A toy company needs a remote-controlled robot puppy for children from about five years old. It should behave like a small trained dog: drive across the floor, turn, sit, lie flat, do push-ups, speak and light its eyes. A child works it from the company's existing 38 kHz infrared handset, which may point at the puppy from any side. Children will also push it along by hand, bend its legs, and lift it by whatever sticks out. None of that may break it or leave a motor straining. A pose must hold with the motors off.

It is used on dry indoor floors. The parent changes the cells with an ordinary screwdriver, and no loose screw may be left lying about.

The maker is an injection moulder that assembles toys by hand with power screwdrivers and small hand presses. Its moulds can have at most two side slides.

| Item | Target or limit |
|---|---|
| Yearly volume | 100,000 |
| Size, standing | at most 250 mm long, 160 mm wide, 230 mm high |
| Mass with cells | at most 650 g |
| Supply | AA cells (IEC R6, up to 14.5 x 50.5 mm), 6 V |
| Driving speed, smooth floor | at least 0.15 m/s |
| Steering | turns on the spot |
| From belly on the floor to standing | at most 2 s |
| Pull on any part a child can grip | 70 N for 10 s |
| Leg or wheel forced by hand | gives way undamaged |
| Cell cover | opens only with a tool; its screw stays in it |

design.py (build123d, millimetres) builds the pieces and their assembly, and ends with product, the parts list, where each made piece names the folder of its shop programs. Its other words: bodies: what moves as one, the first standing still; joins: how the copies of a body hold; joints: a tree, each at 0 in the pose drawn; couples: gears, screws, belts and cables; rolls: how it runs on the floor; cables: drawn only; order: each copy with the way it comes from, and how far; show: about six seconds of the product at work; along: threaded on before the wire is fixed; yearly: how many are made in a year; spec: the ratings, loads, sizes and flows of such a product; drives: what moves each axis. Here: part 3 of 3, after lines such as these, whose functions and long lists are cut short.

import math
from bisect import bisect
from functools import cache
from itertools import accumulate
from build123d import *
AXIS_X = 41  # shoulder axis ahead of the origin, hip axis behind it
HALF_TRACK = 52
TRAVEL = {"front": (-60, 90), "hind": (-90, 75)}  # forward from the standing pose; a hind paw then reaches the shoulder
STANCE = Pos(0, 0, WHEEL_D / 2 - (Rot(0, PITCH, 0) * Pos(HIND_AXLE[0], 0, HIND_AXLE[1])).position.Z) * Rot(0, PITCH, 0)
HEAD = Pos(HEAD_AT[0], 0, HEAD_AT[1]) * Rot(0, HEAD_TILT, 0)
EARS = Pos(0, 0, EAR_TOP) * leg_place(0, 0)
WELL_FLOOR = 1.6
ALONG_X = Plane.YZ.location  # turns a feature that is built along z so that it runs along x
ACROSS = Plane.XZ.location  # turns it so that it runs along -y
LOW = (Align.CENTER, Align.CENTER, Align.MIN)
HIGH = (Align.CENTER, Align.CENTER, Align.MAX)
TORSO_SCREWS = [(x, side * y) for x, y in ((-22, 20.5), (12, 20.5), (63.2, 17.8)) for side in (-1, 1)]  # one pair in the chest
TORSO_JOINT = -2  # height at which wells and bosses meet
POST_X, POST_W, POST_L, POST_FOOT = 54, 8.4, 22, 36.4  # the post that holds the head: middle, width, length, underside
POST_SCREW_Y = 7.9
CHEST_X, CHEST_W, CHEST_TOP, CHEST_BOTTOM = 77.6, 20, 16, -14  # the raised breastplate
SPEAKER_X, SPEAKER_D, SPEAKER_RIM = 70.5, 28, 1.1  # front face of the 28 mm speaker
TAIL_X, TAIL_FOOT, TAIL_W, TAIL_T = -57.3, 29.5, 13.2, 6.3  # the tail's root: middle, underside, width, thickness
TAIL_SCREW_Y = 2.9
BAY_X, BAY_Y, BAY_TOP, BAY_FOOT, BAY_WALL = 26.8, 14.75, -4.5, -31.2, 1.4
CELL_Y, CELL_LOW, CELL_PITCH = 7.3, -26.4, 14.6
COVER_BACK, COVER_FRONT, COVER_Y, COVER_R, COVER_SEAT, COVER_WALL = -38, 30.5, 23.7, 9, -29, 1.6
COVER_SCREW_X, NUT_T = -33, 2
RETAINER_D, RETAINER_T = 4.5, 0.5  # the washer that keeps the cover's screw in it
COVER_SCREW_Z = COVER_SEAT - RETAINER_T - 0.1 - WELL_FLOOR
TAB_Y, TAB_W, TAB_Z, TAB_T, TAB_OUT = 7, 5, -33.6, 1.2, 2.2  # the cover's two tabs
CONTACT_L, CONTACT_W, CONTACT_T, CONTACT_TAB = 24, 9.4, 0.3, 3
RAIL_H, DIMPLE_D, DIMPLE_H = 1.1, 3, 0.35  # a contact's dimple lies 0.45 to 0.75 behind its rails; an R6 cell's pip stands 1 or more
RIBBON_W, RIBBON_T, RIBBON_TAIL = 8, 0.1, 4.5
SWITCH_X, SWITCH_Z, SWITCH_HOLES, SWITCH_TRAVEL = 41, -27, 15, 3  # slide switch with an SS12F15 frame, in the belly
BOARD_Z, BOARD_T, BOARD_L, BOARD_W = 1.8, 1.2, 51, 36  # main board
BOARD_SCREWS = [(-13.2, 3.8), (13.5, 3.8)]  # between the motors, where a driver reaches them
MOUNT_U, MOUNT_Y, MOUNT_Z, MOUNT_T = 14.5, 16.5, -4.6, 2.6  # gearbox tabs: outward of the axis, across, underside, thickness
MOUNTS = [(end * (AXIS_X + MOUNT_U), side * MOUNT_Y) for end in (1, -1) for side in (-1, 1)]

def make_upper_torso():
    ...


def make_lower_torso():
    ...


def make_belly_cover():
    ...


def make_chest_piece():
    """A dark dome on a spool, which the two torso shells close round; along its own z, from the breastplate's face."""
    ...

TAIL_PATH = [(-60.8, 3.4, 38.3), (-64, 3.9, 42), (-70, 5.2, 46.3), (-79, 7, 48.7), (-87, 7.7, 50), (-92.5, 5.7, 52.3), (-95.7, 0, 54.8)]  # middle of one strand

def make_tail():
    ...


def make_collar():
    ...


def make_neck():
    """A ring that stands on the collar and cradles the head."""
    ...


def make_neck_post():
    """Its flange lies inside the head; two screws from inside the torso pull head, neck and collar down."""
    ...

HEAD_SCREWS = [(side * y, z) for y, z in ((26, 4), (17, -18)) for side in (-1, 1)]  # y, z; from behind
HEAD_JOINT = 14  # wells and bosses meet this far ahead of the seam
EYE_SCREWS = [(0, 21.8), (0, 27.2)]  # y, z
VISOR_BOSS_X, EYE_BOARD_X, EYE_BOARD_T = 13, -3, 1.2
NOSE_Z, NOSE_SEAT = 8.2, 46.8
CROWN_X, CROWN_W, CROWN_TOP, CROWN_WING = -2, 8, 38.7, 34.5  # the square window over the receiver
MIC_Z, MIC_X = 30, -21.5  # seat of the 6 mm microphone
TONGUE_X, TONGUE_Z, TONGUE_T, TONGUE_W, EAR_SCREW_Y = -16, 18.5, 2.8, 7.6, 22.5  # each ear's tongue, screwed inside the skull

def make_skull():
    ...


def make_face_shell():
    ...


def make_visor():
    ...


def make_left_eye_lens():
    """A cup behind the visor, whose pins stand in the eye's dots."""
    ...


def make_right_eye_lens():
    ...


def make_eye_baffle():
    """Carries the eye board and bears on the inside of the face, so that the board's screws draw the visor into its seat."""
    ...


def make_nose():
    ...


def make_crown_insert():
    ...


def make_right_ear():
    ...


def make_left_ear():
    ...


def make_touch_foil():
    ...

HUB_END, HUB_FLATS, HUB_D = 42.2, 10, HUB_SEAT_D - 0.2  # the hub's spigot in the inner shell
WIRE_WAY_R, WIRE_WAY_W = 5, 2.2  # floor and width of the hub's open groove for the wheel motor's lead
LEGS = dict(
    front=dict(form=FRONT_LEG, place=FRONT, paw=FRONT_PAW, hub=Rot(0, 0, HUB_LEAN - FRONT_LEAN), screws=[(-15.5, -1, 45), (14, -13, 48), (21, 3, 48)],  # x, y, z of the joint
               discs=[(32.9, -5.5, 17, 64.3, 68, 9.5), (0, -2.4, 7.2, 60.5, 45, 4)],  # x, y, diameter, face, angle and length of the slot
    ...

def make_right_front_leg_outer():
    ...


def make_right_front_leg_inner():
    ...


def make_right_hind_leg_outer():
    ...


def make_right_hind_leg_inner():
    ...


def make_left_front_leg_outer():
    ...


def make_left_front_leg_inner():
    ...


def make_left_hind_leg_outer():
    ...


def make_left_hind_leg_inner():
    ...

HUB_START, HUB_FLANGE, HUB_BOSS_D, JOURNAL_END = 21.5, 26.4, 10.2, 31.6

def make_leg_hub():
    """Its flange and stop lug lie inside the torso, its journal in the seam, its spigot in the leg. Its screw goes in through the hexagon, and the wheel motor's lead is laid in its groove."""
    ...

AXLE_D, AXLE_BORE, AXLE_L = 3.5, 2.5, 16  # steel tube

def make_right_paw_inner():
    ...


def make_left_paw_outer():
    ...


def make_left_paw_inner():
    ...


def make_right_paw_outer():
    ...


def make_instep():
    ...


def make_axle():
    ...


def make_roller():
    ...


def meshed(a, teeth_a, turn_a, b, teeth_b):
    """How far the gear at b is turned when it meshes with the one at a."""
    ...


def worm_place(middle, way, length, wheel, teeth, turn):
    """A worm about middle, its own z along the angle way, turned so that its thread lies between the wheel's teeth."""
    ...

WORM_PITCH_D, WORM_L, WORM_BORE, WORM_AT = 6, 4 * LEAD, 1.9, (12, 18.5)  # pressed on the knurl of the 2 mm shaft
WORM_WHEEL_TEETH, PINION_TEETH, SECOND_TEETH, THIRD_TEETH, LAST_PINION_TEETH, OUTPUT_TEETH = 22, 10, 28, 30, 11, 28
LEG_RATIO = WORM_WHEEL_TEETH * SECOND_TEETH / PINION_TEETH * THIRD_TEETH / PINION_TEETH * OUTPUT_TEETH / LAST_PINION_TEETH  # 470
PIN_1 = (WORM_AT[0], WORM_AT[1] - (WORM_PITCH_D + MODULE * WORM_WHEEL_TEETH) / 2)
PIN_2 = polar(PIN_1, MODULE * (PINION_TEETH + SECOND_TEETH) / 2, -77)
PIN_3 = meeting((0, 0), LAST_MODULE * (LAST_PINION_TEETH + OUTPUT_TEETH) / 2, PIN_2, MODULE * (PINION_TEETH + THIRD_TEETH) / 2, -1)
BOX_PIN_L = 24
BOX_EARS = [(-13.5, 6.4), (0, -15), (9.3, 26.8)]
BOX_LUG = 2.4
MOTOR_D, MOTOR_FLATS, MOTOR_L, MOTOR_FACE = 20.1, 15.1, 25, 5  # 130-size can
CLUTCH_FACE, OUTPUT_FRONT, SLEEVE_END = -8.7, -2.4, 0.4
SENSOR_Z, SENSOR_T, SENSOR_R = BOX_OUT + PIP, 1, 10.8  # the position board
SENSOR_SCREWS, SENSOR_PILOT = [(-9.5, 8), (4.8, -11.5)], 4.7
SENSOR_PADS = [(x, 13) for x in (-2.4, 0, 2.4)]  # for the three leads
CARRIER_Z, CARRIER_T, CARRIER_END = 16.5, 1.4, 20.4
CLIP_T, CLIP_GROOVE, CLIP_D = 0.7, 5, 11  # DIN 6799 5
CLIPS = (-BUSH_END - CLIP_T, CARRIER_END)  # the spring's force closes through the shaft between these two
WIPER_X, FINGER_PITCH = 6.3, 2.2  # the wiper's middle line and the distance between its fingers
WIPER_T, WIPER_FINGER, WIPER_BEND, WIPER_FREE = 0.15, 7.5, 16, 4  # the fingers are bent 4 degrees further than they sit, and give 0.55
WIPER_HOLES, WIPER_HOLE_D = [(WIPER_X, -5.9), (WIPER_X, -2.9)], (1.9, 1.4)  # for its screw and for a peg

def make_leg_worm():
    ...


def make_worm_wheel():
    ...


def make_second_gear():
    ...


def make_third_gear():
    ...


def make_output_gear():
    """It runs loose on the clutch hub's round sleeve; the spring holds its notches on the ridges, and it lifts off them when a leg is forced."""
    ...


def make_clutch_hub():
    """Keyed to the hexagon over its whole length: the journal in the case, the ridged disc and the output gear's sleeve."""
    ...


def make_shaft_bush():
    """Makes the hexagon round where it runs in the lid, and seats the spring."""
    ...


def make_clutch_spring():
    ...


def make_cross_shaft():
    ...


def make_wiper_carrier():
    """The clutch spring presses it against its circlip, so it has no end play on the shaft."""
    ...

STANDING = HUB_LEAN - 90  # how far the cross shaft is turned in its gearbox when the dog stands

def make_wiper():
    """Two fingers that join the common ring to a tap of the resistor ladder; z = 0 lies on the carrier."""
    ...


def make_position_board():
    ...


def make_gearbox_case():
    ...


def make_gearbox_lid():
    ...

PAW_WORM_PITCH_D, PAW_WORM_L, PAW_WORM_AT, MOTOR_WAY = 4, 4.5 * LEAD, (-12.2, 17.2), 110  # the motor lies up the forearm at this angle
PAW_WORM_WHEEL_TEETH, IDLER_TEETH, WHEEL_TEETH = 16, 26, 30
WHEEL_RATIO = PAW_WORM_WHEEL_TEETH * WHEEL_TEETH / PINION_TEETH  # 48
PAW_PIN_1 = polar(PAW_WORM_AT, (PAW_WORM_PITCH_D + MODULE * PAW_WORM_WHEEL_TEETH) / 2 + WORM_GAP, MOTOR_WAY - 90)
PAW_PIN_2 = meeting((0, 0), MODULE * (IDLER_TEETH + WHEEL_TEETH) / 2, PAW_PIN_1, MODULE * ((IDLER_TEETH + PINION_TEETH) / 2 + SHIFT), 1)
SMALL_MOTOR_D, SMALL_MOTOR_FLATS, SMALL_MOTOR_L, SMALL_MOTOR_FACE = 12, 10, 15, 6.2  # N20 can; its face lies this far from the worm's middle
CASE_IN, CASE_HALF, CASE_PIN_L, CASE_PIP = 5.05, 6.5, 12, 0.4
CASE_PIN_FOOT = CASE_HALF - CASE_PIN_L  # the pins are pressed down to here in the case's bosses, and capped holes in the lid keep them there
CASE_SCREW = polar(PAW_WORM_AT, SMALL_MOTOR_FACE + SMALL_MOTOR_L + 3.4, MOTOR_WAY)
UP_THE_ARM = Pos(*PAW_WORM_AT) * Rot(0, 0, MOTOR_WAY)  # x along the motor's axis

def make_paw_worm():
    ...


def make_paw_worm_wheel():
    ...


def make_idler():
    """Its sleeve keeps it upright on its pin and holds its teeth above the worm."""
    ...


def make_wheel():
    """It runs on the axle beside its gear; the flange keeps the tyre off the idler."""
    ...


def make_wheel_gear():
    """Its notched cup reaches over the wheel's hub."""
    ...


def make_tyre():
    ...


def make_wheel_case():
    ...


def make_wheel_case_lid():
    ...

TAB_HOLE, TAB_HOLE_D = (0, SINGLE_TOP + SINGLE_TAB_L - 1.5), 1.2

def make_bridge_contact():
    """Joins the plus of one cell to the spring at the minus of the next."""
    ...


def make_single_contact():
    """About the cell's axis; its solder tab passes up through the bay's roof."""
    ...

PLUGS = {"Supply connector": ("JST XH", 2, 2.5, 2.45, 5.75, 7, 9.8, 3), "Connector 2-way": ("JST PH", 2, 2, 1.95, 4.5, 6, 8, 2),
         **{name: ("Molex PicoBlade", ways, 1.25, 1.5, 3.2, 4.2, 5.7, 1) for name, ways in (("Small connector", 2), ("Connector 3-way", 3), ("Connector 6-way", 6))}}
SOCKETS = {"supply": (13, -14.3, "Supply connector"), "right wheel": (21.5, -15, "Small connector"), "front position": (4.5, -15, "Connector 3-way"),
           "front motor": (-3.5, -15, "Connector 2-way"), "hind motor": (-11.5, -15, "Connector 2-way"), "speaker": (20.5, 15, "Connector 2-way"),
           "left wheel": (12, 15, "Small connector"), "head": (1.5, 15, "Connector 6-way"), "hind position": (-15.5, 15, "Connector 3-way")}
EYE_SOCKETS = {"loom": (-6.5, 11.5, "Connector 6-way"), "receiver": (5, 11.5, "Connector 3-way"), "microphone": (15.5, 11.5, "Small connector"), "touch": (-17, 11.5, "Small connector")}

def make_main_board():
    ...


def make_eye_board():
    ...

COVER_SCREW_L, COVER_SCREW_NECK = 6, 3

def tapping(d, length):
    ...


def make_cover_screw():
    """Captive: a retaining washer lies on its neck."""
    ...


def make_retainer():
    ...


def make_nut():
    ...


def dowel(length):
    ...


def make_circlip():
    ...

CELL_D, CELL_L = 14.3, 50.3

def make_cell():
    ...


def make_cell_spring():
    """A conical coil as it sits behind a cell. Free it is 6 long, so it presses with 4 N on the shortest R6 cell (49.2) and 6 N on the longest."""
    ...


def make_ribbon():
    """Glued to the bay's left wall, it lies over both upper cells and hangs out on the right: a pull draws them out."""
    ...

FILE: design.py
def motor_can(d, flats, length, boss_d, boss_h, shaft_d, tail):
    """A flat can motor: its face on z = 0, the shaft toward +z, the flats toward y; rear bearing and terminals behind."""
    with BuildPart() as can:
        with BuildSketch():
            Circle(d / 2)
            Rectangle(d + 1, flats, mode=Mode.INTERSECT)
        extrude(amount=-length)
        fillet(can.faces().sort_by(Axis.Z)[-1].edges(), 0.04 * d)
        Cylinder(boss_d / 2, boss_h, align=LOW)
        with Locations((0, 0, -length)):
            Cylinder(boss_d / 2, tail / 2, align=HIGH)
        with Locations((-0.33 * d, 0, -length), (0.33 * d, 0, -length)):
            Box(0.4, 0.1 * d, tail, align=HIGH)
        Cylinder(shaft_d / 2 + 0.02, 2 * boss_h + 2, mode=Mode.SUBTRACT)
    return can.part


def motor_shaft(d, start, end):
    with BuildPart() as shaft:
        with Locations((0, 0, start)):
            Cylinder(d / 2, end - start, align=LOW)
        chamfer(shaft.edges().group_by(Axis.Z)[-1], 0.1 * d)
    return shaft.part


def make_speaker():
    """Its front on z = 0, sounding toward +z."""
    with BuildPart() as speaker:
        with BuildSketch(Plane.XZ):
            r = SPEAKER_D / 2
            Polygon((0, -0.9), (4.9, -1.8), (r - 2, -0.5), (r - 2, 0), (r, 0), (r, -SPEAKER_RIM), (r - 2.3, -SPEAKER_RIM), (11.3, -3.1), (6.75, -3.1), (6.75, -5), (0, -5), align=None)
        revolve(axis=Axis.Z)
        with Locations((0, 9, -3.1)):
            Box(5, 3.4, 0.7, align=HIGH)  # terminals
    return speaker.part


def make_microphone():
    with BuildPart() as capsule:
        Cylinder(3, 2.7, align=LOW)
        chamfer(capsule.edges().filter_by(GeomType.CIRCLE), 0.25)
    return capsule.part


def make_receiver():
    """Its lens looks toward +z."""
    with BuildPart() as receiver:
        Box(5.1, 5.1, 2.8, align=HIGH)
        Cylinder(1.7, 1.4, align=LOW)
        fillet(receiver.edges().group_by(Axis.Z)[-1], 1.2)
    return receiver.part


def make_switch():
    """The flange lies on z = 0, the lever points to -z and slides along y."""
    with BuildPart() as switch:
        Box(5.7, 19.5, 0.4, align=LOW)
        Box(5.7, 11.3, 5.3, align=LOW)
        with Locations(*((0, y, 5.3) for y in (-3, 0, 3))):
            Box(1.4, 0.4, 2.6, align=LOW)
        with Locations((0, -SWITCH_HOLES / 2), (0, SWITCH_HOLES / 2)):
            Hole(1)
        Box(3.1, 3.04 + SWITCH_TRAVEL, 2.2, mode=Mode.SUBTRACT)
        with Locations((0, 0, 1.5)):
            Box(4.3, 3.04 + SWITCH_TRAVEL, 1.1, mode=Mode.SUBTRACT)
    return switch.part


def make_switch_lever():
    with BuildPart() as lever:
        Box(3, 3, 7, align=HIGH)
        Box(3, 3, 1, align=LOW)
        with Locations((0, 0, 1.5)):
            Box(4.2, 3, 1)
    return lever.part


@cache
def connector(piece):
    """A keyed header with its plug in it."""
    _, ways, pitch, end, width, header, mated, _ = PLUGS[piece]
    length = (ways - 1) * pitch + 2 * end
    with BuildPart() as pair:
        Box(length, width, header, align=LOW)
        with Locations((0, 0, header)):
            Box(length, width - 0.6 * (pitch >= 2), mated - header, align=LOW)
        with Locations((0, width / 2, 2)):
            Box((ways - 1) * pitch, 1, header - 2, align=LOW, mode=Mode.SUBTRACT)  # the key
    return pair.part


# ---------------------------------------------------------------- Where everything stands
ENDS = {"front": 1, "hind": -1}
SIDES = {"right": -1, "left": 1}
OVER = Rot(180, 0, 0)
SKULL_AT, EAR_AT = STANCE * HEAD, STANCE * EARS
IN_HEAD = SKULL_AT * ALONG_X  # x to the left, y up, z toward the nose
LEG_AT = {name: STANCE * leg["place"] for name, leg in LEGS.items()}
LIMBS = [(name, side) for name in ENDS for side in SIDES]
PAW_AT = {(name, side): STANCE * LEGS[name]["paw"] * Pos(0, SIDES[side] * HALF_TRACK, 0) for name, side in LIMBS}
AXLE_AT = {limb: place * ACROSS for limb, place in PAW_AT.items()}
DRIVE_AT = {side: AXLE_AT["front", side] for side in SIDES}
BOX_AT = {name: STANCE * Location(Plane((end * AXIS_X, 0, 0), x_dir=(end, 0, 0), z_dir=(0, -end, 0))) for name, end in ENDS.items()}
SHAFT_AT = {name: BOX_AT[name] * Rot(0, 0, STANDING) for name in ENDS}
THIRD_TURN = meshed((0, 0), OUTPUT_TEETH, STANDING, PIN_3, LAST_PINION_TEETH)
SECOND_TURN = meshed(PIN_3, THIRD_TEETH, THIRD_TURN, PIN_2, PINION_TEETH)
FIRST_TURN = meshed(PIN_2, SECOND_TEETH, SECOND_TURN, PIN_1, PINION_TEETH)
MOTOR_AT = {name: BOX_AT[name] * Pos(MOTOR_FACE, WORM_AT[1]) * Rot(0, 90, 0) for name in ENDS}
IDLER_TURN = meshed((0, 0), WHEEL_TEETH, 0, PAW_PIN_2, IDLER_TEETH)
PAW_FIRST_TURN = meshed(PAW_PIN_2, IDLER_TEETH, IDLER_TURN, PAW_PIN_1, PINION_TEETH)
SMALL_MOTOR_AT = {side: DRIVE_AT[side] * UP_THE_ARM * Location(Plane((SMALL_MOTOR_FACE, 0, 0), x_dir=(0, 1, 0), z_dir=(-1, 0, 0))) for side in SIDES}
MOTOR_BOSS, MOTOR_TAIL, SMALL_MOTOR_BOSS, SMALL_MOTOR_TAIL = 1.6, 3, 1, 2
SWITCH_AT = STANCE * Pos(SWITCH_X, 0, SWITCH_Z)
SPEAKER_AT = STANCE * Pos(SPEAKER_X, 0, 0) * ALONG_X
MIC_AT = IN_HEAD * Pos(0, MIC_Z, MIC_X)
RECEIVER_AT = SKULL_AT * Pos(CROWN_X, 0, CROWN_TOP - 2.95)
EYE_BOARD_AT = IN_HEAD * Pos(0, 0, EYE_BOARD_X - EYE_BOARD_T)
SOCKET_AT = {**{name: STANCE * Pos(x, y, BOARD_Z + BOARD_T) * Rot(0, 0, 0 if y > 0 else 180) for name, (x, y, _) in SOCKETS.items()},
             **{name: EYE_BOARD_AT * Pos(x, y) * OVER for name, (x, y, _) in EYE_SOCKETS.items()}}
SOCKET_PIECE = {name: piece for name, (*_, piece) in {**SOCKETS, **EYE_SOCKETS}.items()}
# The cells lie in series from the plus contact: upper left, lower left, lower right, upper right. y, z, and the end at which the plus lies.
CELLS = [(CELL_Y, CELL_LOW + CELL_PITCH, 1), (-CELL_Y, CELL_LOW + CELL_PITCH, -1), (CELL_Y, CELL_LOW, -1), (-CELL_Y, CELL_LOW, 1)]
BRIDGES = [*(Pos(-BAY_X, side * CELL_Y, CELL_LOW + CELL_PITCH / 2) * ALONG_X for side in (1, -1)), Pos(BAY_X, 0, CELL_LOW) * Rot(0, -90, 0)]
SINGLE_AT = {side: STANCE * Location(Plane((BAY_X, side * CELL_Y, CELL_LOW + CELL_PITCH), x_dir=(0, -1, 0), z_dir=(-1, 0, 0))) for side in (1, -1)}


def outward(name, side, x, y, z):
    """A place on a leg, its z pointing away from the dog's middle."""
    return LEG_AT[name] * (Pos(x, y, z) if side == "right" else Pos(x, y, -z) * OVER)


HUB_AT = {(name, side): LEG_AT[name] * LEGS[name]["hub"] * (Pos() if side == "right" else OVER) for name, side in LIMBS}
# Thread-forming screws by diameter and length, then by use; each place lies under the head.
SCREWS = {
    (2.3, 6): {"main board": [STANCE * Pos(x, y, BOARD_Z + BOARD_T) for x, y in BOARD_SCREWS]},
    (2.3, 8): {
        **{f"{side} {name} hub": [HUB_AT[name, side] * Pos(0, 0, HUB_END - WELL_FLOOR) * OVER] for name, side in LIMBS},
        "tail": [STANCE * Pos(TAIL_X, side * TAIL_SCREW_Y, TAIL_FOOT - WELL_FLOOR) * OVER for side in (-1, 1)],
        "torso": [STANCE * Pos(x, y, TORSO_JOINT - WELL_FLOOR) * OVER for x, y in TORSO_SCREWS],
        "head": [IN_HEAD * Pos(y, z, HEAD_JOINT - WELL_FLOOR) * OVER for y, z in HEAD_SCREWS],
        "ears": [IN_HEAD * Pos(side * EAR_SCREW_Y, TONGUE_Z, TONGUE_X + TONGUE_T / 2) for side in (-1, 1)],
        "nose": [IN_HEAD * Pos(0, NOSE_Z, NOSE_SEAT - WELL_FLOOR) * OVER],
        "neck": [STANCE * Pos(POST_X, side * POST_SCREW_Y, POST_FOOT - WELL_FLOOR) * OVER for side in (-1, 1)],
        "mounts": [STANCE * Pos(x, y, MOUNT_Z + MOUNT_T - 0.02) for x, y in MOUNTS],
        **{f"{name} gearbox": [BOX_AT[name] * Pos(*at, BOX_LUG) for at in BOX_EARS] for name in ENDS},
        **{f"{side} {name} leg": [outward(name, side, x, y, joint - WELL_FLOOR) * OVER for x, y, joint in LEGS[name]["screws"]] for name, side in LIMBS}},
    (2.3, 12): {f"{side} wheel case": [DRIVE_AT[side] * Pos(*CASE_SCREW, CASE_HALF)] for side in SIDES},
    (2.3, 24): {
        **{f"{side} {name} paw": [PAW_AT[name, side] * Rot(SIDES[side] * 90, 0, 0) * Pos(0, 0, AXLE_L / 2 + WELL_FLOOR)] for name, side in LIMBS},
        "eye board": [EYE_BOARD_AT * Pos(y, z) * OVER for y, z in EYE_SCREWS]},
    (1.7, 4): {
        "switch": [SWITCH_AT * Pos(0, side * SWITCH_HOLES / 2, 0.4) for side in (-1, 1)],
        **{f"{name} wiper": [SHAFT_AT[name] * Pos(*WIPER_HOLES[0], CARRIER_Z - WIPER_T) * OVER] for name in ENDS}},
    (1.7, 5): {f"{name} position board": [BOX_AT[name] * Pos(*at, SENSOR_Z + SENSOR_T) for at in SENSOR_SCREWS] for name in ENDS}}


def screw_places(d, length):
    return [place for places in SCREWS[d, length].values() for place in places]


def sockets(piece):
    return [name for name, kind in SOCKET_PIECE.items() if kind == piece]


if __name__ == "__main__":
    gearbox_case, gearbox_lid, long_pin, short_pin = make_gearbox_case(), make_gearbox_lid(), dowel(BOX_PIN_L), dowel(CASE_PIN_L)
    leg_motor = motor_can(MOTOR_D, MOTOR_FLATS, MOTOR_L, 6.1, MOTOR_BOSS, 2, MOTOR_TAIL)
    wheel_motor = motor_can(SMALL_MOTOR_D, SMALL_MOTOR_FLATS, SMALL_MOTOR_L, 4, SMALL_MOTOR_BOSS, 1, SMALL_MOTOR_TAIL)
    leg_motor_shaft, wheel_motor_shaft = motor_shaft(2, -MOTOR_BOSS - 0.95, 11.2), motor_shaft(1, -SMALL_MOTOR_BOSS - 0.95, 9.4)
    leg_worm, worm_wheel, second_gear, third_gear, output_gear = make_leg_worm(), make_worm_wheel(), make_second_gear(), make_third_gear(), make_output_gear()
    cross_shaft, shaft_bush, clutch_hub, clutch_spring, circlip = make_cross_shaft(), make_shaft_bush(), make_clutch_hub(), make_clutch_spring(), make_circlip()
    position_board, wiper_carrier, wiper, leg_hub = make_position_board(), make_wiper_carrier(), make_wiper(), make_leg_hub()
    right_paw_inner, right_paw_outer, left_paw_inner, left_paw_outer = make_right_paw_inner(), make_right_paw_outer(), make_left_paw_inner(), make_left_paw_outer()

    instep, axle, roller, wheel, wheel_gear, tyre = make_instep(), make_axle(), make_roller(), make_wheel(), make_wheel_gear(), make_tyre()
    wheel_case, wheel_case_lid, paw_worm, paw_worm_wheel, idler = make_wheel_case(), make_wheel_case_lid(), make_paw_worm(), make_paw_worm_wheel(), make_idler()
    bridge_contact, single_contact, cell_spring, cell = make_bridge_contact(), make_single_contact(), make_cell_spring(), make_cell()
    assembly = Compound(children=[
        STANCE * make_lower_torso(),  # Lower torso-1
        STANCE * make_upper_torso(),  # Upper torso-1
        STANCE * make_belly_cover(),  # Belly cover-1
        STANCE * Pos(CHEST_X, 0, 0) * ALONG_X * make_chest_piece(),  # Chest piece-1
        STANCE * make_tail(),  # Tail-1
        STANCE * make_collar(),  # Collar-1
        STANCE * make_neck(),  # Neck-1
        STANCE * make_neck_post(),  # Neck post-1
        SKULL_AT * make_skull(),  # Skull-1
        SKULL_AT * make_face_shell(),  # Face shell-1
        SKULL_AT * make_visor(),  # Visor-1
        SKULL_AT * make_right_eye_lens(),  # Right eye lens-1
        SKULL_AT * make_left_eye_lens(),  # Left eye lens-1
        SKULL_AT * make_eye_baffle(),  # Eye baffle-1
        SKULL_AT * make_nose(),  # Nose-1
        SKULL_AT * make_crown_insert(),  # Crown insert-1
        EAR_AT * make_right_ear(),  # Right ear-1
        EAR_AT * make_left_ear(),  # Left ear-1
        LEG_AT["front"] * make_right_front_leg_outer(),  # Right front leg outer-1
        LEG_AT["front"] * make_right_front_leg_inner(),  # Right front leg inner-1
        LEG_AT["front"] * make_left_front_leg_outer(),  # Left front leg outer-1
        LEG_AT["front"] * make_left_front_leg_inner(),  # Left front leg inner-1
        LEG_AT["hind"] * make_right_hind_leg_outer(),  # Right hind leg outer-1
        LEG_AT["hind"] * make_right_hind_leg_inner(),  # Right hind leg inner-1
        LEG_AT["hind"] * make_left_hind_leg_outer(),  # Left hind leg outer-1
        LEG_AT["hind"] * make_left_hind_leg_inner(),  # Left hind leg inner-1
        *[HUB_AT[limb] * leg_hub for limb in LIMBS],  # Leg hub
        *[PAW_AT[name, "right"] * right_paw_inner for name in ENDS],  # Right paw inner
        *[PAW_AT[name, "right"] * right_paw_outer for name in ENDS],  # Right paw outer
        *[PAW_AT[name, "left"] * left_paw_inner for name in ENDS],  # Left paw inner
        *[PAW_AT[name, "left"] * left_paw_outer for name in ENDS],  # Left paw outer
        *[PAW_AT[limb] * instep for limb in LIMBS],  # Instep
        *[AXLE_AT[limb] * axle for limb in LIMBS],  # Axle
        *[AXLE_AT["hind", side] * roller for side in SIDES],  # Roller
        *[BOX_AT[name] * gearbox_case for name in ENDS],  # Gearbox case
        *[BOX_AT[name] * gearbox_lid for name in ENDS],  # Gearbox lid
        *[BOX_AT[name] * Pos(*at, -BOX_PIN_L / 2) * long_pin for name in ENDS for at in (PIN_1, PIN_2, PIN_3)],  # Gear pin
        *[MOTOR_AT[name] * leg_motor for name in ENDS],  # Leg motor
        *[MOTOR_AT[name] * leg_motor_shaft for name in ENDS],  # Leg motor shaft
        *[BOX_AT[name] * worm_place(WORM_AT, 0, WORM_L, PIN_1, WORM_WHEEL_TEETH, FIRST_TURN) * leg_worm for name in ENDS],  # Leg worm
        *[BOX_AT[name] * Pos(*PIN_1) * Rot(0, 0, FIRST_TURN) * worm_wheel for name in ENDS],  # Worm wheel
        *[BOX_AT[name] * Pos(*PIN_2) * Rot(0, 0, SECOND_TURN) * second_gear for name in ENDS],  # Second gear
        *[BOX_AT[name] * Pos(*PIN_3) * Rot(0, 0, THIRD_TURN) * third_gear for name in ENDS],  # Third gear
        *[SHAFT_AT[name] * output_gear for name in ENDS],  # Output gear
        *[SHAFT_AT[name] * clutch_hub for name in ENDS],  # Clutch hub
        *[SHAFT_AT[name] * Pos(0, 0, OUTPUT_FRONT) * clutch_spring for name in ENDS],  # Clutch spring
        *[SHAFT_AT[name] * cross_shaft for name in ENDS],  # Cross shaft
        *[SHAFT_AT[name] * shaft_bush for name in ENDS],  # Shaft bush
        *[SHAFT_AT[name] * Pos(0, 0, z) * circlip for name in ENDS for z in CLIPS],  # Circlip
        *[BOX_AT[name] * Pos(0, 0, SENSOR_Z) * position_board for name in ENDS],  # Position board
        *[SHAFT_AT[name] * wiper_carrier for name in ENDS],  # Wiper carrier
        *[SHAFT_AT[name] * Pos(2 * WIPER_X, 0, CARRIER_Z) * Rot(0, 180, 0) * wiper for name in ENDS],  # Wiper
        *[DRIVE_AT[side] * wheel_case for side in SIDES],  # Wheel case
        *[DRIVE_AT[side] * wheel_case_lid for side in SIDES],  # Wheel case lid
        *[DRIVE_AT[side] * Pos(*at, CASE_PIN_FOOT) * short_pin for side in SIDES for at in (PAW_PIN_1, PAW_PIN_2)],  # Paw pin
        *[SMALL_MOTOR_AT[side] * wheel_motor for side in SIDES],  # Wheel motor
        *[SMALL_MOTOR_AT[side] * wheel_motor_shaft for side in SIDES],  # Wheel motor shaft
        *[DRIVE_AT[side] * worm_place(PAW_WORM_AT, MOTOR_WAY, PAW_WORM_L, PAW_PIN_1, PAW_WORM_WHEEL_TEETH, PAW_FIRST_TURN) * paw_worm for side in SIDES],  # Paw worm
        *[DRIVE_AT[side] * Pos(*PAW_PIN_1) * Rot(0, 0, PAW_FIRST_TURN) * paw_worm_wheel for side in SIDES],  # Paw worm wheel
        *[DRIVE_AT[side] * Pos(*PAW_PIN_2) * Rot(0, 0, IDLER_TURN) * idler for side in SIDES],  # Idler
        *[DRIVE_AT[side] * wheel_gear for side in SIDES],  # Wheel gear
        *[DRIVE_AT[side] * wheel for side in SIDES],  # Wheel
        *[DRIVE_AT[side] * tyre for side in SIDES],  # Tyre
        *[STANCE * place * bridge_contact for place in BRIDGES],  # Bridge contact
        *[SINGLE_AT[side] * single_contact for side in (1, -1)],  # Single contact
        *[STANCE * Pos(-end * (BAY_X - CONTACT_T), y, z) * Rot(0, end * 90, 0) * cell_spring for y, z, end in CELLS],  # Cell spring
        *[STANCE * Pos(end * (BAY_X - CONTACT_T - DIMPLE_H - CELL_L), y, z) * Rot(0, end * 90, 0) * cell for y, z, end in CELLS],  # Cell
        STANCE * make_ribbon(),  # Cell ribbon-1
        STANCE * Pos(COVER_SCREW_X, 0, COVER_SEAT + WELL_FLOOR) * Rot(0, 0, 30) * make_nut(),  # Cover nut-1
        STANCE * Pos(COVER_SCREW_X, 0, COVER_SCREW_Z) * OVER * make_cover_screw(),  # Cover screw-1
        STANCE * Pos(COVER_SCREW_X, 0, COVER_SCREW_Z + WELL_FLOOR) * make_retainer(),  # Screw retainer-1
        SWITCH_AT * make_switch(),  # Power switch-1
        SWITCH_AT * Pos(0, SWITCH_TRAVEL / 2, 0) * make_switch_lever(),  # Switch lever-1
        SPEAKER_AT * make_speaker(),  # Speaker-1
        MIC_AT * make_microphone(),  # Microphone-1
        RECEIVER_AT * make_receiver(),  # Receiver-1
        SKULL_AT * make_touch_foil(),  # Touch foil-1
        STANCE * Pos(0, 0, BOARD_Z) * make_main_board(),  # Main board-1
        EYE_BOARD_AT * make_eye_board(),  # Eye board-1
        *[SOCKET_AT[name] * connector("Supply connector") for name in sockets("Supply connector")],  # Supply connector
        *[SOCKET_AT[name] * connector("Connector 2-way") for name in sockets("Connector 2-way")],  # Connector 2-way
        *[SOCKET_AT[name] * connector("Small connector") for name in sockets("Small connector")],  # Small connector
        *[SOCKET_AT[name] * connector("Connector 3-way") for name in sockets("Connector 3-way")],  # Connector 3-way
        *[SOCKET_AT[name] * connector("Connector 6-way") for name in sockets("Connector 6-way")],  # Connector 6-way
        *[place * tapping(2.3, 6) for place in screw_places(2.3, 6)],  # Screw 2.3x6
        *[place * tapping(2.3, 8) for place in screw_places(2.3, 8)],  # Screw 2.3x8
        *[place * tapping(2.3, 12) for place in screw_places(2.3, 12)],  # Screw 2.3x12
        *[place * tapping(2.3, 24) for place in screw_places(2.3, 24)],  # Screw 2.3x24
        *[place * tapping(1.7, 4) for place in screw_places(1.7, 4)],  # Screw 1.7x4
        *[place * tapping(1.7, 5) for place in screw_places(1.7, 5)],  # Screw 1.7x5
    ])


# ---------------------------------------------------------------- Product
def at(place, x=0, y=0, z=0):
    return [round(v, 3) for v in (place * Pos(x, y, z)).position]


def way(place, x=0, y=0, z=1):
    return [round(v, 5) for v in ((place * Pos(x, y, z)).position - place.position).normalized()]


def screws(use):
    """The copies of the screws that have this use."""
    (d, length), uses = next(item for item in SCREWS.items() if use in item[1])
    names = [name for name, places in uses.items() for _ in places]
    return [f"Screw {d}x{length}-{k}" for k, name in enumerate(names, 1) if name == use]


def put(copies, place, direction=(0, 0, 1), travel=30):
    return {"put": [copies] if isinstance(copies, str) else copies, "from": way(place, *direction), "travel": travel}


def made(names, material, finish, **words):
    return {name: {"folder": name.lower().replace(" ", "_"), "material": material, "finish": finish, **words} for name in names}


DOWN, BACK, AHEAD = (0, 0, -1), (-1, 0, 0), (1, 0, 0)
LEG_SHELLS = [f"{side.title()} {name} leg {half}" for name, side in LIMBS for half in ("outer", "inner")]
PAW_HALVES = [f"{side.title()} paw {half}" for side in SIDES for half in ("outer", "inner")]
CONNECTORS = {board: [f"{piece}-{sockets(piece).index(name) + 1}" for name, (*_, piece) in table.items()] for board, table in (("Main board-1", SOCKETS), ("Eye board-1", EYE_SOCKETS))}
LEG_MOTOR = "small brushed DC motor 130, 6 V, 12500 rpm, stall 3.6 mNm at 1 A, knurled shaft, with suppression capacitor"
WHEEL_MOTOR = "small brushed DC motor N20, 6 V, 13000 rpm, stall 1.2 mNm at 0.35 A, knurled shaft, with suppression capacitor"
LEG_STALL, LEG_YIELD, WHEEL_STALL, WHEEL_YIELD = 0.0036, 0.37, 0.0012, 0.48  # N m at the motor, and the share that the greased gearing passes
SWITCH = "slide switch with flange, holes 15 apart, 3 mm travel, 3 A 6 V"
PIECES = {
    **made(["Lower torso", "Upper torso", "Neck", "Neck post", "Skull", "Face shell", *LEG_SHELLS, *PAW_HALVES], "ABS", "white plastic"),
    **made(["Belly cover"], "ABS", "#4a4c50 plastic"),
    **made(["Right ear", "Left ear"], "TPU", "#6c6e72 plastic"),  # 95 Shore A: pulled, an ear bends instead of snapping its tongue
    **made(["Collar"], "ABS", "#2f6f96 plastic"),
    **made(["Chest piece", "Nose", "Instep", "Eye baffle"], "ABS", "black plastic"),
    **made(["Gearbox case", "Gearbox lid", "Wheel case", "Wheel case lid"], "ABS", "light grey plastic"),
    **made(["Visor"], "PC", "black plastic"),
    **made(["Right eye lens", "Left eye lens"], "PC", "#f0d2cc plastic"),  # translucent; the finish gives only the colour
    **made(["Crown insert"], "PC", "#e4e4e8 plastic"),  # opal, and passes infrared; the finish gives only the colour
    **made(["Tail"], "TPU", "#38393c rubber"),
    **made(["Tyre"], "TPE", "grey rubber"),
    **made(["Leg hub", "Roller", "Worm wheel", "Clutch hub", "Shaft bush", "Wiper carrier", "Paw worm wheel", "Wheel gear", "Wheel"], "acetal (POM)", "white plastic"),
    **made(["Leg worm", "Second gear", "Paw worm", "Idler"], "PA6", "#e8e0c8 plastic"),
    **made(["Third gear", "Output gear"], "PA6-GF30", "#d8d0b4 plastic"),  # their teeth carry the clutch's whole slip torque
    **made(["Cross shaft"], "free-cutting steel 11SMnPb30", "blackened steel"),
    **made(["Axle"], "stainless steel 304", "stainless steel"),
    **made(["Clutch spring"], "spring steel", "steel"),
    **made(["Wiper"], "phosphor bronze", "bronze", flexible=True),
    **made(["Bridge contact", "Single contact"], "spring steel", "nickel"),
    **made(["Main board", "Eye board", "Position board"], "FR4", "green plastic"),
    "Leg motor": {"bought": LEG_MOTOR, "material": "steel", "finish": "zinc steel", "grams": 16.6},
    "Leg motor shaft": {"bought": LEG_MOTOR, "material": "steel", "finish": "steel", "grams": 0.3},
    "Wheel motor": {"bought": WHEEL_MOTOR, "material": "steel", "finish": "zinc steel", "grams": 5},
    "Wheel motor shaft": {"bought": WHEEL_MOTOR, "material": "steel", "finish": "steel", "grams": 0.1},
    "Gear pin": {"bought": f"ISO2338 2x{BOX_PIN_L}"},
    "Paw pin": {"bought": f"ISO2338 2x{CASE_PIN_L}"},
    "Circlip": {"bought": f"DIN6799 {CLIP_GROOVE}"},
    "Cell": {"bought": "CELL AA", "grams": 23},
    "Cover nut": {"bought": "ISO4032 M2.5"},
    "Cell spring": {"bought": "conical battery spring for AA cells, nickel-plated wire 0.5, base 6.8, free length 6", "material": "spring steel", "finish": "nickel", "grams": 0.1, "flexible": True},
    "Cell ribbon": {"bought": f"woven polyester ribbon, {RIBBON_W} wide", "material": "fabric", "finish": "red fabric", "grams": 0.1, "flexible": True},
    "Cover screw": {"bought": f"captive pan head screw M2.5 x {COVER_SCREW_L} with a neck, cross recess", "material": "steel", "finish": "zinc steel", "grams": 0.4,
                    "threads": [{"male": True, "d": 2.5, "pitch": 0.45, "from": [0, 0, -COVER_SCREW_NECK], "to": [0, 0, -COVER_SCREW_L]}]},
    "Screw retainer": {"bought": f"retaining washer for M2.5 captive screws, nylon, {RETAINER_D} x 2 x {RETAINER_T}", "material": "PA6", "finish": "white plastic", "grams": 0.01, "flexible": True},
    "Power switch": {"bought": SWITCH, "material": "steel", "finish": "zinc steel", "grams": 0.9},
    "Switch lever": {"bought": SWITCH, "material": "PA6", "finish": "black plastic", "grams": 0.1},
    "Speaker": {"bought": "speaker 28 x 5, 8 ohm 0.5 W", "material": "steel", "finish": "black plastic", "grams": 5.5},
    "Microphone": {"bought": "electret microphone 6 x 2.7, 3 V", "material": "aluminium", "finish": "aluminium", "grams": 0.2},
    "Receiver": {"bought": "infrared receiver module 38 kHz, 3.3 V", "material": "epoxy", "finish": "black plastic", "grams": 0.2},
    "Touch foil": {"bought": "adhesive copper foil 12 x 16, touch electrode", "material": "copper", "finish": "copper", "grams": 0.2},
    **{piece: {"bought": f"{series} connector, {ways}-way header with its plug, {amperes} A", "material": "PA6", "finish": "white plastic", "grams": round(0.02 * ways * pitch**2, 2)}
       for piece, (series, ways, pitch, *_, amperes) in PLUGS.items()},
    **{f"Screw {d}x{length}": {"bought": f"thread-forming pan head screw for plastics {d} x {length}, cross recess", "material": "steel", "finish": "zinc steel", "grams": round(0.0052 * d * d * (length + 2.6 * d), 2),
                               "threads": [{"male": True, "d": d, "pitch": -round(0.43 * d, 1), "from": [0, 0, 0 if length < 20 else 9 - length], "to": [0, 0, -length]}]} for d, length in SCREWS}}

bodies, joins, joints, couples, drives, order = {"torso": []}, [], [], [], [], []
PITCH_AXIS = [0, -1, 0]  # a positive turn swings a leg forward
FIRST = {"front": {}, "hind": {"after": {"shoulders": 60}}}  # the front legs make way for the hind paws


def hinge(name, on, copies, place, **words):
    bodies[name] = copies
    joints.append({"name": name, "type": "hinge", "on": on, "moves": name, "at": at(place), "axis": way(place), **words})


def follows(name, drive, ratio, between):
    couples.append({"follows": name, "drive": drive, "ratio": round(ratio, 6), "between": between})


def gearbox_steps(name, k):
    """k numbers the copies: 1 in the shoulders' gearbox, 2 in the hips'."""
    box, shaft, pins = BOX_AT[name], SHAFT_AT[name], [f"Gear pin-{3 * k - j}" for j in (2, 1, 0)]
    joins.append([f"Leg worm-{k}", f"Leg motor shaft-{k}", "press"])
    return [{"group": f"{name} motor", "steps": [{"put": [f"Leg motor-{k}", f"Leg motor shaft-{k}"]}, put(f"Leg worm-{k}", MOTOR_AT[name], travel=12)]},
            {"group": f"{name} wiper", "steps": [{"put": [f"Wiper carrier-{k}"]}, put(f"Wiper-{k}", shaft, DOWN, 10), put(screws(f"{name} wiper"), shaft, DOWN, 10)]},
            {"group": f"{name} gearbox", "steps": [
                {"put": [f"Gearbox case-{k}"]}, put(pins, box), put(f"Clutch hub-{k}", box), put(f"Cross shaft-{k}", box, travel=75), put(f"Circlip-{2 * k - 1}", shaft, BACK, 25),
                *(put(f"{piece}-{k}", box, travel=55) for piece in ("Output gear", "Third gear", "Worm wheel", "Second gear", "Clutch spring", "Shaft bush")),
                put(f"@{name} motor", box), put(f"Gearbox lid-{k}", box, travel=45), put(screws(f"{name} gearbox"), box),
                put(f"Position board-{k}", box), put(screws(f"{name} position board"), box), put(f"@{name} wiper", box), put(f"Circlip-{2 * k}", shaft, BACK, 25)]}]


def wheel_drive_steps(side, k):
    case, pins = DRIVE_AT[side], [f"Paw pin-{2 * k - 1}", f"Paw pin-{2 * k}"]
    joins.extend([[f"Paw worm-{k}", f"Wheel motor shaft-{k}", "press"], [f"Tyre-{k}", f"Wheel-{k}", "press"], *([copy, f"Wheel case-{k}", "press"] for copy in [*pins, f"Axle-{k}"])])
    return [{"group": f"{side} wheel motor", "steps": [{"put": [f"Wheel motor-{k}", f"Wheel motor shaft-{k}"]}, put(f"Paw worm-{k}", SMALL_MOTOR_AT[side], travel=10)]},
            {"group": f"{side} wheel", "steps": [{"put": [f"Wheel-{k}"]}, put(f"Tyre-{k}", case, DOWN, 10), put(f"Wheel gear-{k}", case, travel=10)]},
            {"group": f"{side} wheel drive", "steps": [
                {"put": [f"Wheel case-{k}"]}, put([*pins, f"Axle-{k}"], case, travel=20),
                *(put(copy, case, travel=20) for copy in (f"@{side} wheel", f"Paw worm wheel-{k}", f"@{side} wheel motor", f"Idler-{k}", f"Wheel case lid-{k}", screws(f"{side} wheel case")))]}]


def leg_copies(name, side):
    n, k, own = LIMBS.index((name, side)) + 1, list(ENDS).index(name) + 1, side.title()
    return dict(inner=f"{own} {name} leg inner-1", outer=f"{own} {name} leg outer-1", hub=f"Leg hub-{n}", paw_outer=f"{own} paw outer-{k}", paw_inner=f"{own} paw inner-{k}", instep=f"Instep-{n}", axle=f"Axle-{n}")


def leg_steps(name, side, k):
    out, limb, c = outward(name, side, 0, 0, 0), f"{side} {name}", leg_copies(name, side)
    return {"group": f"{limb} leg", "steps": [
        {"put": [c["inner"]]}, *([put(f"@{side} wheel drive", out)] if name == "front" else []),  # its plug drops through the window before the hub goes in
        put(c["outer"], out), put(screws(f"{limb} leg"), out, DOWN), put(c["hub"], out, DOWN, 15), put(screws(f"{limb} hub"), out, DOWN, 35), put(c["instep"], PAW_AT[name, side], AHEAD), put(c["paw_outer"], out),
        *([] if name == "front" else [{"put": [f"Roller-{k}"], "path": [[0, -3 * SIDES[side], 0], [0, 0, -3.4], [0, -30 * SIDES[side], 0]]}, put(c["axle"], out, DOWN)]),
        put(c["paw_inner"], out, DOWN, 40), put(screws(f"{limb} paw"), out, DOWN, 40)]}


for k, (name, end) in enumerate(ENDS.items(), 1):
    axis, box = {"front": "shoulders", "hind": "hips"}[name], BOX_AT[name]
    on_shaft = [f"{piece}-{k}" for piece in ("Cross shaft", "Output gear", "Clutch hub", "Clutch spring", "Shaft bush", "Wiper carrier", "Wiper")] + [f"Circlip-{2 * k - j}" for j in (1, 0)]
    in_legs = [copy for side in SIDES for copy in [*leg_copies(name, side).values(), *(s for use in ("hub", "leg", "paw") for s in screws(f"{side} {name} {use}"))]]
    hinge(axis, "torso", on_shaft + screws(f"{name} wiper") + in_legs, LEG_AT[name], range=list(TRAVEL[name]), **FIRST[name])
    hinge(f"{name} third gear", "torso", [f"Third gear-{k}"], box * Pos(*PIN_3))
    hinge(f"{name} second gear", "torso", [f"Second gear-{k}"], box * Pos(*PIN_2))
    hinge(f"{name} worm wheel", "torso", [f"Worm wheel-{k}"], box * Pos(*PIN_1))
    hinge(f"{name} rotor", "torso", [f"Leg motor shaft-{k}", f"Leg worm-{k}"], MOTOR_AT[name])
    follows(f"{name} third gear", axis, -end * OUTPUT_TEETH / LAST_PINION_TEETH, [f"Third gear-{k}", f"Output gear-{k}"])
    follows(f"{name} second gear", f"{name} third gear", -THIRD_TEETH / PINION_TEETH, [f"Second gear-{k}", f"Third gear-{k}"])
    follows(f"{name} worm wheel", f"{name} second gear", -SECOND_TEETH / PINION_TEETH, [f"Worm wheel-{k}", f"Second gear-{k}"])
    follows(f"{name} rotor", f"{name} worm wheel", WORM_WHEEL_TEETH, [f"Leg worm-{k}", f"Worm wheel-{k}"])
    # Rated holds for the second or two of a move, at about 60 degrees a second; speed is that of a lightly loaded leg
    drives.append({"joint": axis, "by": [f"Leg motor-{k}", f"Leg motor shaft-{k}"], "rated": 0.4, "peak": round(LEG_STALL * LEG_RATIO * LEG_YIELD, 2), "speed": 150})
    order += gearbox_steps(name, k)

for k, side in enumerate(SIDES, 1):
    case = DRIVE_AT[side]
    bodies["shoulders"] += [f"Wheel case-{k}", f"Wheel case lid-{k}", f"Wheel motor-{k}", f"Paw pin-{2 * k - 1}", f"Paw pin-{2 * k}", *screws(f"{side} wheel case")]
    hinge(f"{side} wheel", "shoulders", [f"Wheel gear-{k}", f"Wheel-{k}", f"Tyre-{k}"], case)
    hinge(f"{side} idler", "shoulders", [f"Idler-{k}"], case * Pos(*PAW_PIN_2))
    hinge(f"{side} worm wheel", "shoulders", [f"Paw worm wheel-{k}"], case * Pos(*PAW_PIN_1))
    hinge(f"{side} rotor", "shoulders", [f"Wheel motor shaft-{k}", f"Paw worm-{k}"], SMALL_MOTOR_AT[side])
    hinge(f"{side} roller", "hips", [f"Roller-{k}"], AXLE_AT["hind", side])
    follows(f"{side} idler", f"{side} wheel", -WHEEL_TEETH / IDLER_TEETH, [f"Idler-{k}", f"Wheel gear-{k}"])
    follows(f"{side} worm wheel", f"{side} idler", -IDLER_TEETH / PINION_TEETH, [f"Paw worm wheel-{k}", f"Idler-{k}"])
    follows(f"{side} rotor", f"{side} worm wheel", -PAW_WORM_WHEEL_TEETH, [f"Paw worm-{k}", f"Paw worm wheel-{k}"])
    # Rated holds for seconds, as in a start; speed is what the controller's pulses set, and is kept up to 0.011 N m
    drives.append({"joint": f"{side} wheel", "by": [f"Wheel motor-{k}", f"Wheel motor shaft-{k}"], "rated": 0.02, "peak": round(WHEEL_STALL * WHEEL_RATIO * WHEEL_YIELD, 3), "speed": 960})
    order += [*wheel_drive_steps(side, k), *(leg_steps(name, side, k) for name in ENDS)]

bodies["switch lever"] = ["Switch lever-1"]
joints.append({"name": "power", "type": "slide", "on": "torso", "moves": "switch lever", "at": at(SWITCH_AT), "axis": [0, 1, 0], "range": [-SWITCH_TRAVEL, 0]})
SPRUNG = {plate: f"Cell spring-{k}" for k, plate in enumerate(("Bridge contact-1", "Single contact-2", "Bridge contact-3", "Bridge contact-2"), 1)}  # Single contact-1 is the battery's plus
order += [{"group": f"sprung {plate}", "steps": [{"put": [plate]}, put(SPRUNG[plate], STANCE, (end, 0, 0), 10)]} for plate, (*_, end) in zip(SPRUNG, CELLS)]
joins += [*([plate, "Lower torso-1", "press"] for plate in ["Single contact-1", *SPRUNG]), *([spring, plate, "solder"] for plate, spring in SPRUNG.items()),
          *([copy, board, "solder"] for board, copies in CONNECTORS.items() for copy in copies),
          ["Right eye lens-1", "Visor-1", "glue"], ["Left eye lens-1", "Visor-1", "glue"], ["Receiver-1", "Crown insert-1", "glue"], ["Microphone-1", "Skull-1", "glue"], ["Touch foil-1", "Face shell-1", "glue"],
          ["Cell ribbon-1", "Lower torso-1", "glue"]]
order += [
    *({"group": f"{name} legs", "steps": [{"put": [f"@{name} gearbox"]}, *(put(f"@{side} {name} leg", outward(name, side, 0, 0, 0), travel=22) for side in SIDES)]} for name in ENDS),
    {"group": "visor", "steps": [{"put": ["Visor-1"]}, put(["Right eye lens-1", "Left eye lens-1"], IN_HEAD, DOWN)]},
    {"group": "eye board", "steps": [{"put": ["Eye board-1"]}, put(CONNECTORS["Eye board-1"], IN_HEAD, DOWN, 10)]},
    {"group": "face", "steps": [{"put": ["Face shell-1"]}, put("Nose-1", IN_HEAD, travel=15), put(screws("nose"), IN_HEAD, DOWN, 60), put("Touch foil-1", SKULL_AT, (-1, 0, 0.5), 45), put("@visor", IN_HEAD, travel=50),
                                put("Eye baffle-1", IN_HEAD, DOWN, 45), put("@eye board", IN_HEAD, DOWN), put(screws("eye board"), IN_HEAD, DOWN)]},
    {"group": "crown", "steps": [{"put": ["Crown insert-1"]}, put("Receiver-1", SKULL_AT, DOWN, 10)]},
    {"group": "head", "steps": [{"put": ["Skull-1"]}, put("Microphone-1", IN_HEAD, travel=40), put("Right ear-1", STANCE, (0, -1, 0)), put("Left ear-1", STANCE, (0, 1, 0)), put(screws("ears"), IN_HEAD, travel=40),
                                put(["@crown"], IN_HEAD), put("Neck post-1", IN_HEAD), put("@face", IN_HEAD, travel=35), put(screws("head"), IN_HEAD, DOWN, 60)]},
    {"group": "back", "steps": [{"put": ["Upper torso-1"]}, put("Tail-1", STANCE, travel=25), put(screws("tail"), STANCE, DOWN, 40), put("Collar-1", STANCE), put("Neck-1", STANCE), put("@head", STANCE),
                                put(screws("neck"), STANCE, DOWN, 45)]},
    {"group": "main board", "steps": [{"put": ["Main board-1"]}, put(CONNECTORS["Main board-1"], STANCE, travel=10)]},
    {"put": ["Lower torso-1"]}, put("Cover nut-1", STANCE, travel=45), put("Single contact-1", STANCE, DOWN, 40), *(put(f"@sprung {plate}", STANCE, DOWN, 40) for plate in SPRUNG),
    put("Cell ribbon-1", STANCE, DOWN, 40), put(["Power switch-1", "Switch lever-1"], STANCE, travel=45),
    put(screws("switch"), STANCE, travel=45), put(["Speaker-1", "Chest piece-1"], STANCE), put("@main board", STANCE), put(screws("main board"), STANCE),
    put("@front legs", STANCE, travel=130), put("@hind legs", STANCE, travel=130), put(screws("mounts"), STANCE, travel=45), put("@back", STANCE, travel=45), put(screws("torso"), STANCE, DOWN, 55),
    *({"put": [f"Cell-{k}"], "turn": {"at": at(STANCE, end * (BAY_X - 1.5), y, z - CELL_D / 2), "axis": PITCH_AXIS, "angle": 30 * end}, "path": [[-4 * end, 0, -9], [0, 0, -30]]}
      for k, (y, z, end) in enumerate(CELLS[:2], 1)),  # the upper cells go in plus end first, past the lower springs
    *(put(f"Cell-{k}", STANCE, DOWN, 40) for k in (3, 4)),
    {"group": "cover", "steps": [{"put": ["Belly cover-1"]}, put("Screw retainer-1", STANCE, travel=10)]},
    {"put": ["@cover"], "turn": {"at": at(STANCE, COVER_FRONT, 0, TAB_Z), "axis": PITCH_AXIS, "angle": 10}, "path": [[-3, 0, -0.5], [0, 0, -25]]}, put("Cover screw-1", STANCE, DOWN, 15)]


def lead(d, colour, start, end, *stops):
    """A wire through stops (body, place, x, y, z); start and end are its directions in the first and the last place."""
    points = [Vector(at(*stop[1:])) for stop in stops]
    between = [((b - a).normalized() + (c - b).normalized()).normalized() for a, b, c in zip(points, points[1:], points[2:])]
    ways = [way(stops[0][1], *start), *([round(v, 3) for v in w] for w in between), way(stops[-1][1], *end)]
    return {"d": d, "finish": f"{colour} plastic", "through": [[stop[0], at(*stop[1:]), w] for stop, w in zip(stops, ways)]}


def via(*points, place=STANCE, on="torso"):
    return [(on, place, *point) for point in points]


def plug(name, offset=0):
    """Into a socket; offset counts in pitches along its board's x."""
    _, _, pitch, *_, mated, _ = PLUGS[SOCKET_PIECE[name]]
    along_board = -1 if name in SOCKETS and SOCKETS[name][1] < 0 else 1
    return via(*((along_board * offset * pitch, 0, mated + z) for z in (2, 0)), place=SOCKET_AT[name])


def wheel_lead(side, pole, colour):
    """Up the leg, along the hub's groove and round a slack loop."""
    y, out, twin, groove = SIDES[side], -SIDES[side], 0.5 * pole, WIRE_WAY_R + 0.85
    up_the_leg = [(x, across + twin, out * z) for x, across, z in ((26, -6.5, 50), (15, -3, 50.5), (8, -0.5, 49), (groove, 0, 44), (groove, 0, 35), (groove, 0, HUB_FLANGE - 1))]
    loop = [(32 + twin, y * 21.5, -17 - twin), (23 - twin, y * 22, -10), (22 - twin, y * 21.5, 8), (SOCKETS[f"{side} wheel"][0] + 2, y * 18.5, 15 + twin)]
    return lead(0.8, colour, DOWN, DOWN, *via((0.33 * SMALL_MOTOR_D * -pole, 0, -SMALL_MOTOR_L - SMALL_MOTOR_TAIL), place=SMALL_MOTOR_AT[side], on="shoulders"),
                *via(*up_the_leg, place=LEG_AT["front"], on="shoulders"), *via(*loop), *plug(f"{side} wheel", -twin))


def motor_lead(name, pole, colour):
    end, (x, y, _) = ENDS[name], SOCKETS[f"{name} motor"]
    across = [(6, 4 * pole - 2, 21 + pole), (x + 3 - pole, y + 3, 20)] if end > 0 else [(pole - 10.5, 6 * pole - 3.5, 19.5), (x + 1.2 * pole, y + 1.8 + 1.2 * pole, 19)]
    return lead(1, colour, DOWN, DOWN, *via((0.33 * MOTOR_D * pole * end, 0, -MOTOR_L - MOTOR_TAIL), place=MOTOR_AT[name]), *via(*across), *plug(f"{name} motor", -0.5 * pole * end))


def position_lead(name, k, colour):
    end, (x, y), (to, side, _) = ENDS[name], SENSOR_PADS[k], SOCKETS[f"{name} position"]
    return lead(0.7, colour, (0, 1, 0.5), DOWN, *via((x, y, SENSOR_Z + SENSOR_T), (x - 3.5, y + 5 + 0.8 * k, 15.8), place=BOX_AT[name]),
                *via((to + end * 8, side * 0.93, 20.5 + 0.8 * k)), *plug(f"{name} position", end * (1 - k)))


def head_lead(k, colour):
    """One core of the loom. Its loop over the main board lets the back be held 60 off while it is plugged in, and its loop in the skull the face 45."""
    step = k - 2.5
    y = 0.65 * step
    body_loop = [(1.5 + step, 11, 17), (y - 2, 0, 15.5), (y - 3, -6, 15.5), (y - 8, -4, 24), (-7, 6 + y, 26), (5, 7 + y, 26), (17, 2 + y, 30), (32, y, 30), (46, y, 31.2)]
    head_loop = [(-9, y, -24), (-26, y - 2, -14), (-30, y - 4, 3), (-20, 2 * y - 6.5, 11)]
    return lead(0.6, colour, (0, 0, 1), DOWN, *plug("head", step)[::-1], *via(*body_loop, (POST_X - 0.3, y, 36), (POST_X, y, 44), (POST_X, y, 51)), *via(*head_loop, place=SKULL_AT), *plug("loom", step))


def sensor_loop(y):
    """Slack in the skull, so that a sensor is plugged in before the face goes on."""
    return via((-24, y, 18), (-29, y, 2), (-21, y, -6), (-16, y, 4), place=SKULL_AT)


POLES = ((1, "red"), (-1, "black"))

# Rails: 6 V from four AA cells, 3 A with all four motors starting at once, through the slide switch (the stop, 3 A), an XH plug (3 A) and a resettable fuse.
# 3.3 V for the logic, 60 mA, from a low-dropout regulator behind a diode and a reservoir, good down to 3.1 V at the cells; 3.3 V for the amplifier, 0.25 A, from a regulator of its own.
# A cell put in backward rests on the contact rails and misses the plus plate; a 3 A diode across the supply backs this up.
# Shoulder and hip motors, 1 A at stall: an interlocked MOSFET bridge (4 A) and a red and black pair each. Wheel motors, 0.35 A: the two bridges of a DRV8847 (1 A), a pair through each shoulder hub.
# Each bridge brakes; the controller reads its shunt and cuts a stalled motor, and each motor's own resettable fuse does so if the controller fails.
# Position boards: 3.3 V, ground and an analogue input, three wires each. Speaker: the amplifier, one pair.
# Eye lamps, receiver, microphone with its preamplifier, and touch foil: the eye board, which a six-core loom with a plug at each end joins to the controller through the neck post.
cables = [
    lead(1.2, "red", (-1, 0, 0), (0, -1, 0), *via((*TAB_HOLE, CONTACT_T), place=SINGLE_AT[1]), *via((27, 13.5, -1), (30.5, 17.5, -7), (34, 15, -17)), *via((0, 3.2, 6.7), place=SWITCH_AT)),
    lead(1.2, "red", (-1, -0.4, 0), DOWN, *via((-0.7, 0, 6.7), place=SWITCH_AT), *via((33.5, -9, -20), (29.8, -18.5, -13), (27.5, -20, 2), (25.5, -19, 14.5), (18.5, -16, 19)), *plug("supply", 0.5)),
    lead(1.2, "black", (1, 0, 0), DOWN, *via((*TAB_HOLE, CONTACT_T), place=SINGLE_AT[-1]), *via((27, -13.5, -0.3), (27.3, -16.5, 6), (25, -15, 17), (17, -14.5, 21)), *plug("supply", -0.5)),
    *(motor_lead(name, *pole) for name in ENDS for pole in POLES),
    *(wheel_lead(side, *pole) for side in SIDES for pole in POLES),
    *(position_lead(name, k, colour) for name in ENDS for k, colour in enumerate(("black", "yellow", "red"))),
    *(lead(0.8, colour, (0, 1, -1), DOWN, *via((1.5 * pole, 9, -3.8), place=SPEAKER_AT), *via((63, 6, 15 - pole / 2), (57, 14, 17 - pole / 2), (40, 15.5, 19 - pole / 2), (26, 15, 19 - pole / 2)),
           *plug("speaker", pole / 2)) for pole, colour in POLES),
    *(head_lead(k, colour) for k, colour in enumerate(("red", "black", "white", "yellow", "green", "blue"))),
    *(lead(0.6, colour, (0, 0, 1), DOWN, *via((pole, 0, 2.7), place=MIC_AT), *via((-14, 7 + pole, 25), place=SKULL_AT), *sensor_loop(13 + pole / 2), *plug("microphone", pole / 2)) for pole, colour in POLES),
    *(lead(0.6, colour, (-1, 0, -1), DOWN, *via((-2, 1.5 * k, -2.8), place=RECEIVER_AT), *via((-11, 3 + k, 25), place=SKULL_AT), *sensor_loop(5 + k), *plug("receiver", k))
      for k, colour in ((-1, "red"), (0, "black"), (1, "white"))),
    lead(0.6, "white", (-1, 0, 1), DOWN, *via((30, 0, -33), (12, -7, -10), (-10, -15, 0), (-17, -17, 7), place=SKULL_AT), *plug("touch", -0.5))]

product = {
    "name": "Stunt robot puppy",
    "yearly": 100000,
    "pieces": PIECES,
    "bodies": bodies,
    "joins": joins,
    "joints": joints,
    "couples": couples,
    "drives": drives,
    "rolls": {"along": [1, 0, 0], "wheels": [[f"{side} {kind}", f"{piece}-{k}"] for kind, piece in (("wheel", "Tyre"), ("roller", "Roller")) for k, side in enumerate(SIDES, 1)]},
    "cables": cables,
    "order": order,
    "show": [{"light": True, "seconds": 0.4}, {"move": {"roll": 150}, "seconds": 1.2}, {"move": {"shoulders": 40}, "seconds": 0.6}, {"move": {"shoulders": 0}, "seconds": 0.6},
             {"move": {"shoulders": 62, "hips": -52}, "seconds": 1}, {"move": {"shoulders": 0, "hips": 0}, "seconds": 1}, {"move": {"roll": 0}, "seconds": 1.2}],
    "spec": {"grams": 530,
             "volts": 6,
             # A toy's pull test, which lasts ten seconds; the soft tail and ears line up with the pull, so it acts at their roots
             "loads": [{"on": "Tail-1", "newtons": 70, "way": [-0.8, 0, 0.6], "at": at(STANCE, TAIL_PATH[0][0], 0, TAIL_PATH[0][2])},
                       {"on": "Nose-1", "newtons": 70, "way": way(IN_HEAD)},
                       {"on": "Right ear-1", "newtons": 70, "way": [0, -1, 0], "at": at(SKULL_AT, TONGUE_X, -42, TONGUE_Z)},
                       {"on": "Right paw outer-1", "newtons": 70, "way": [0, -1, 0]}]},
}
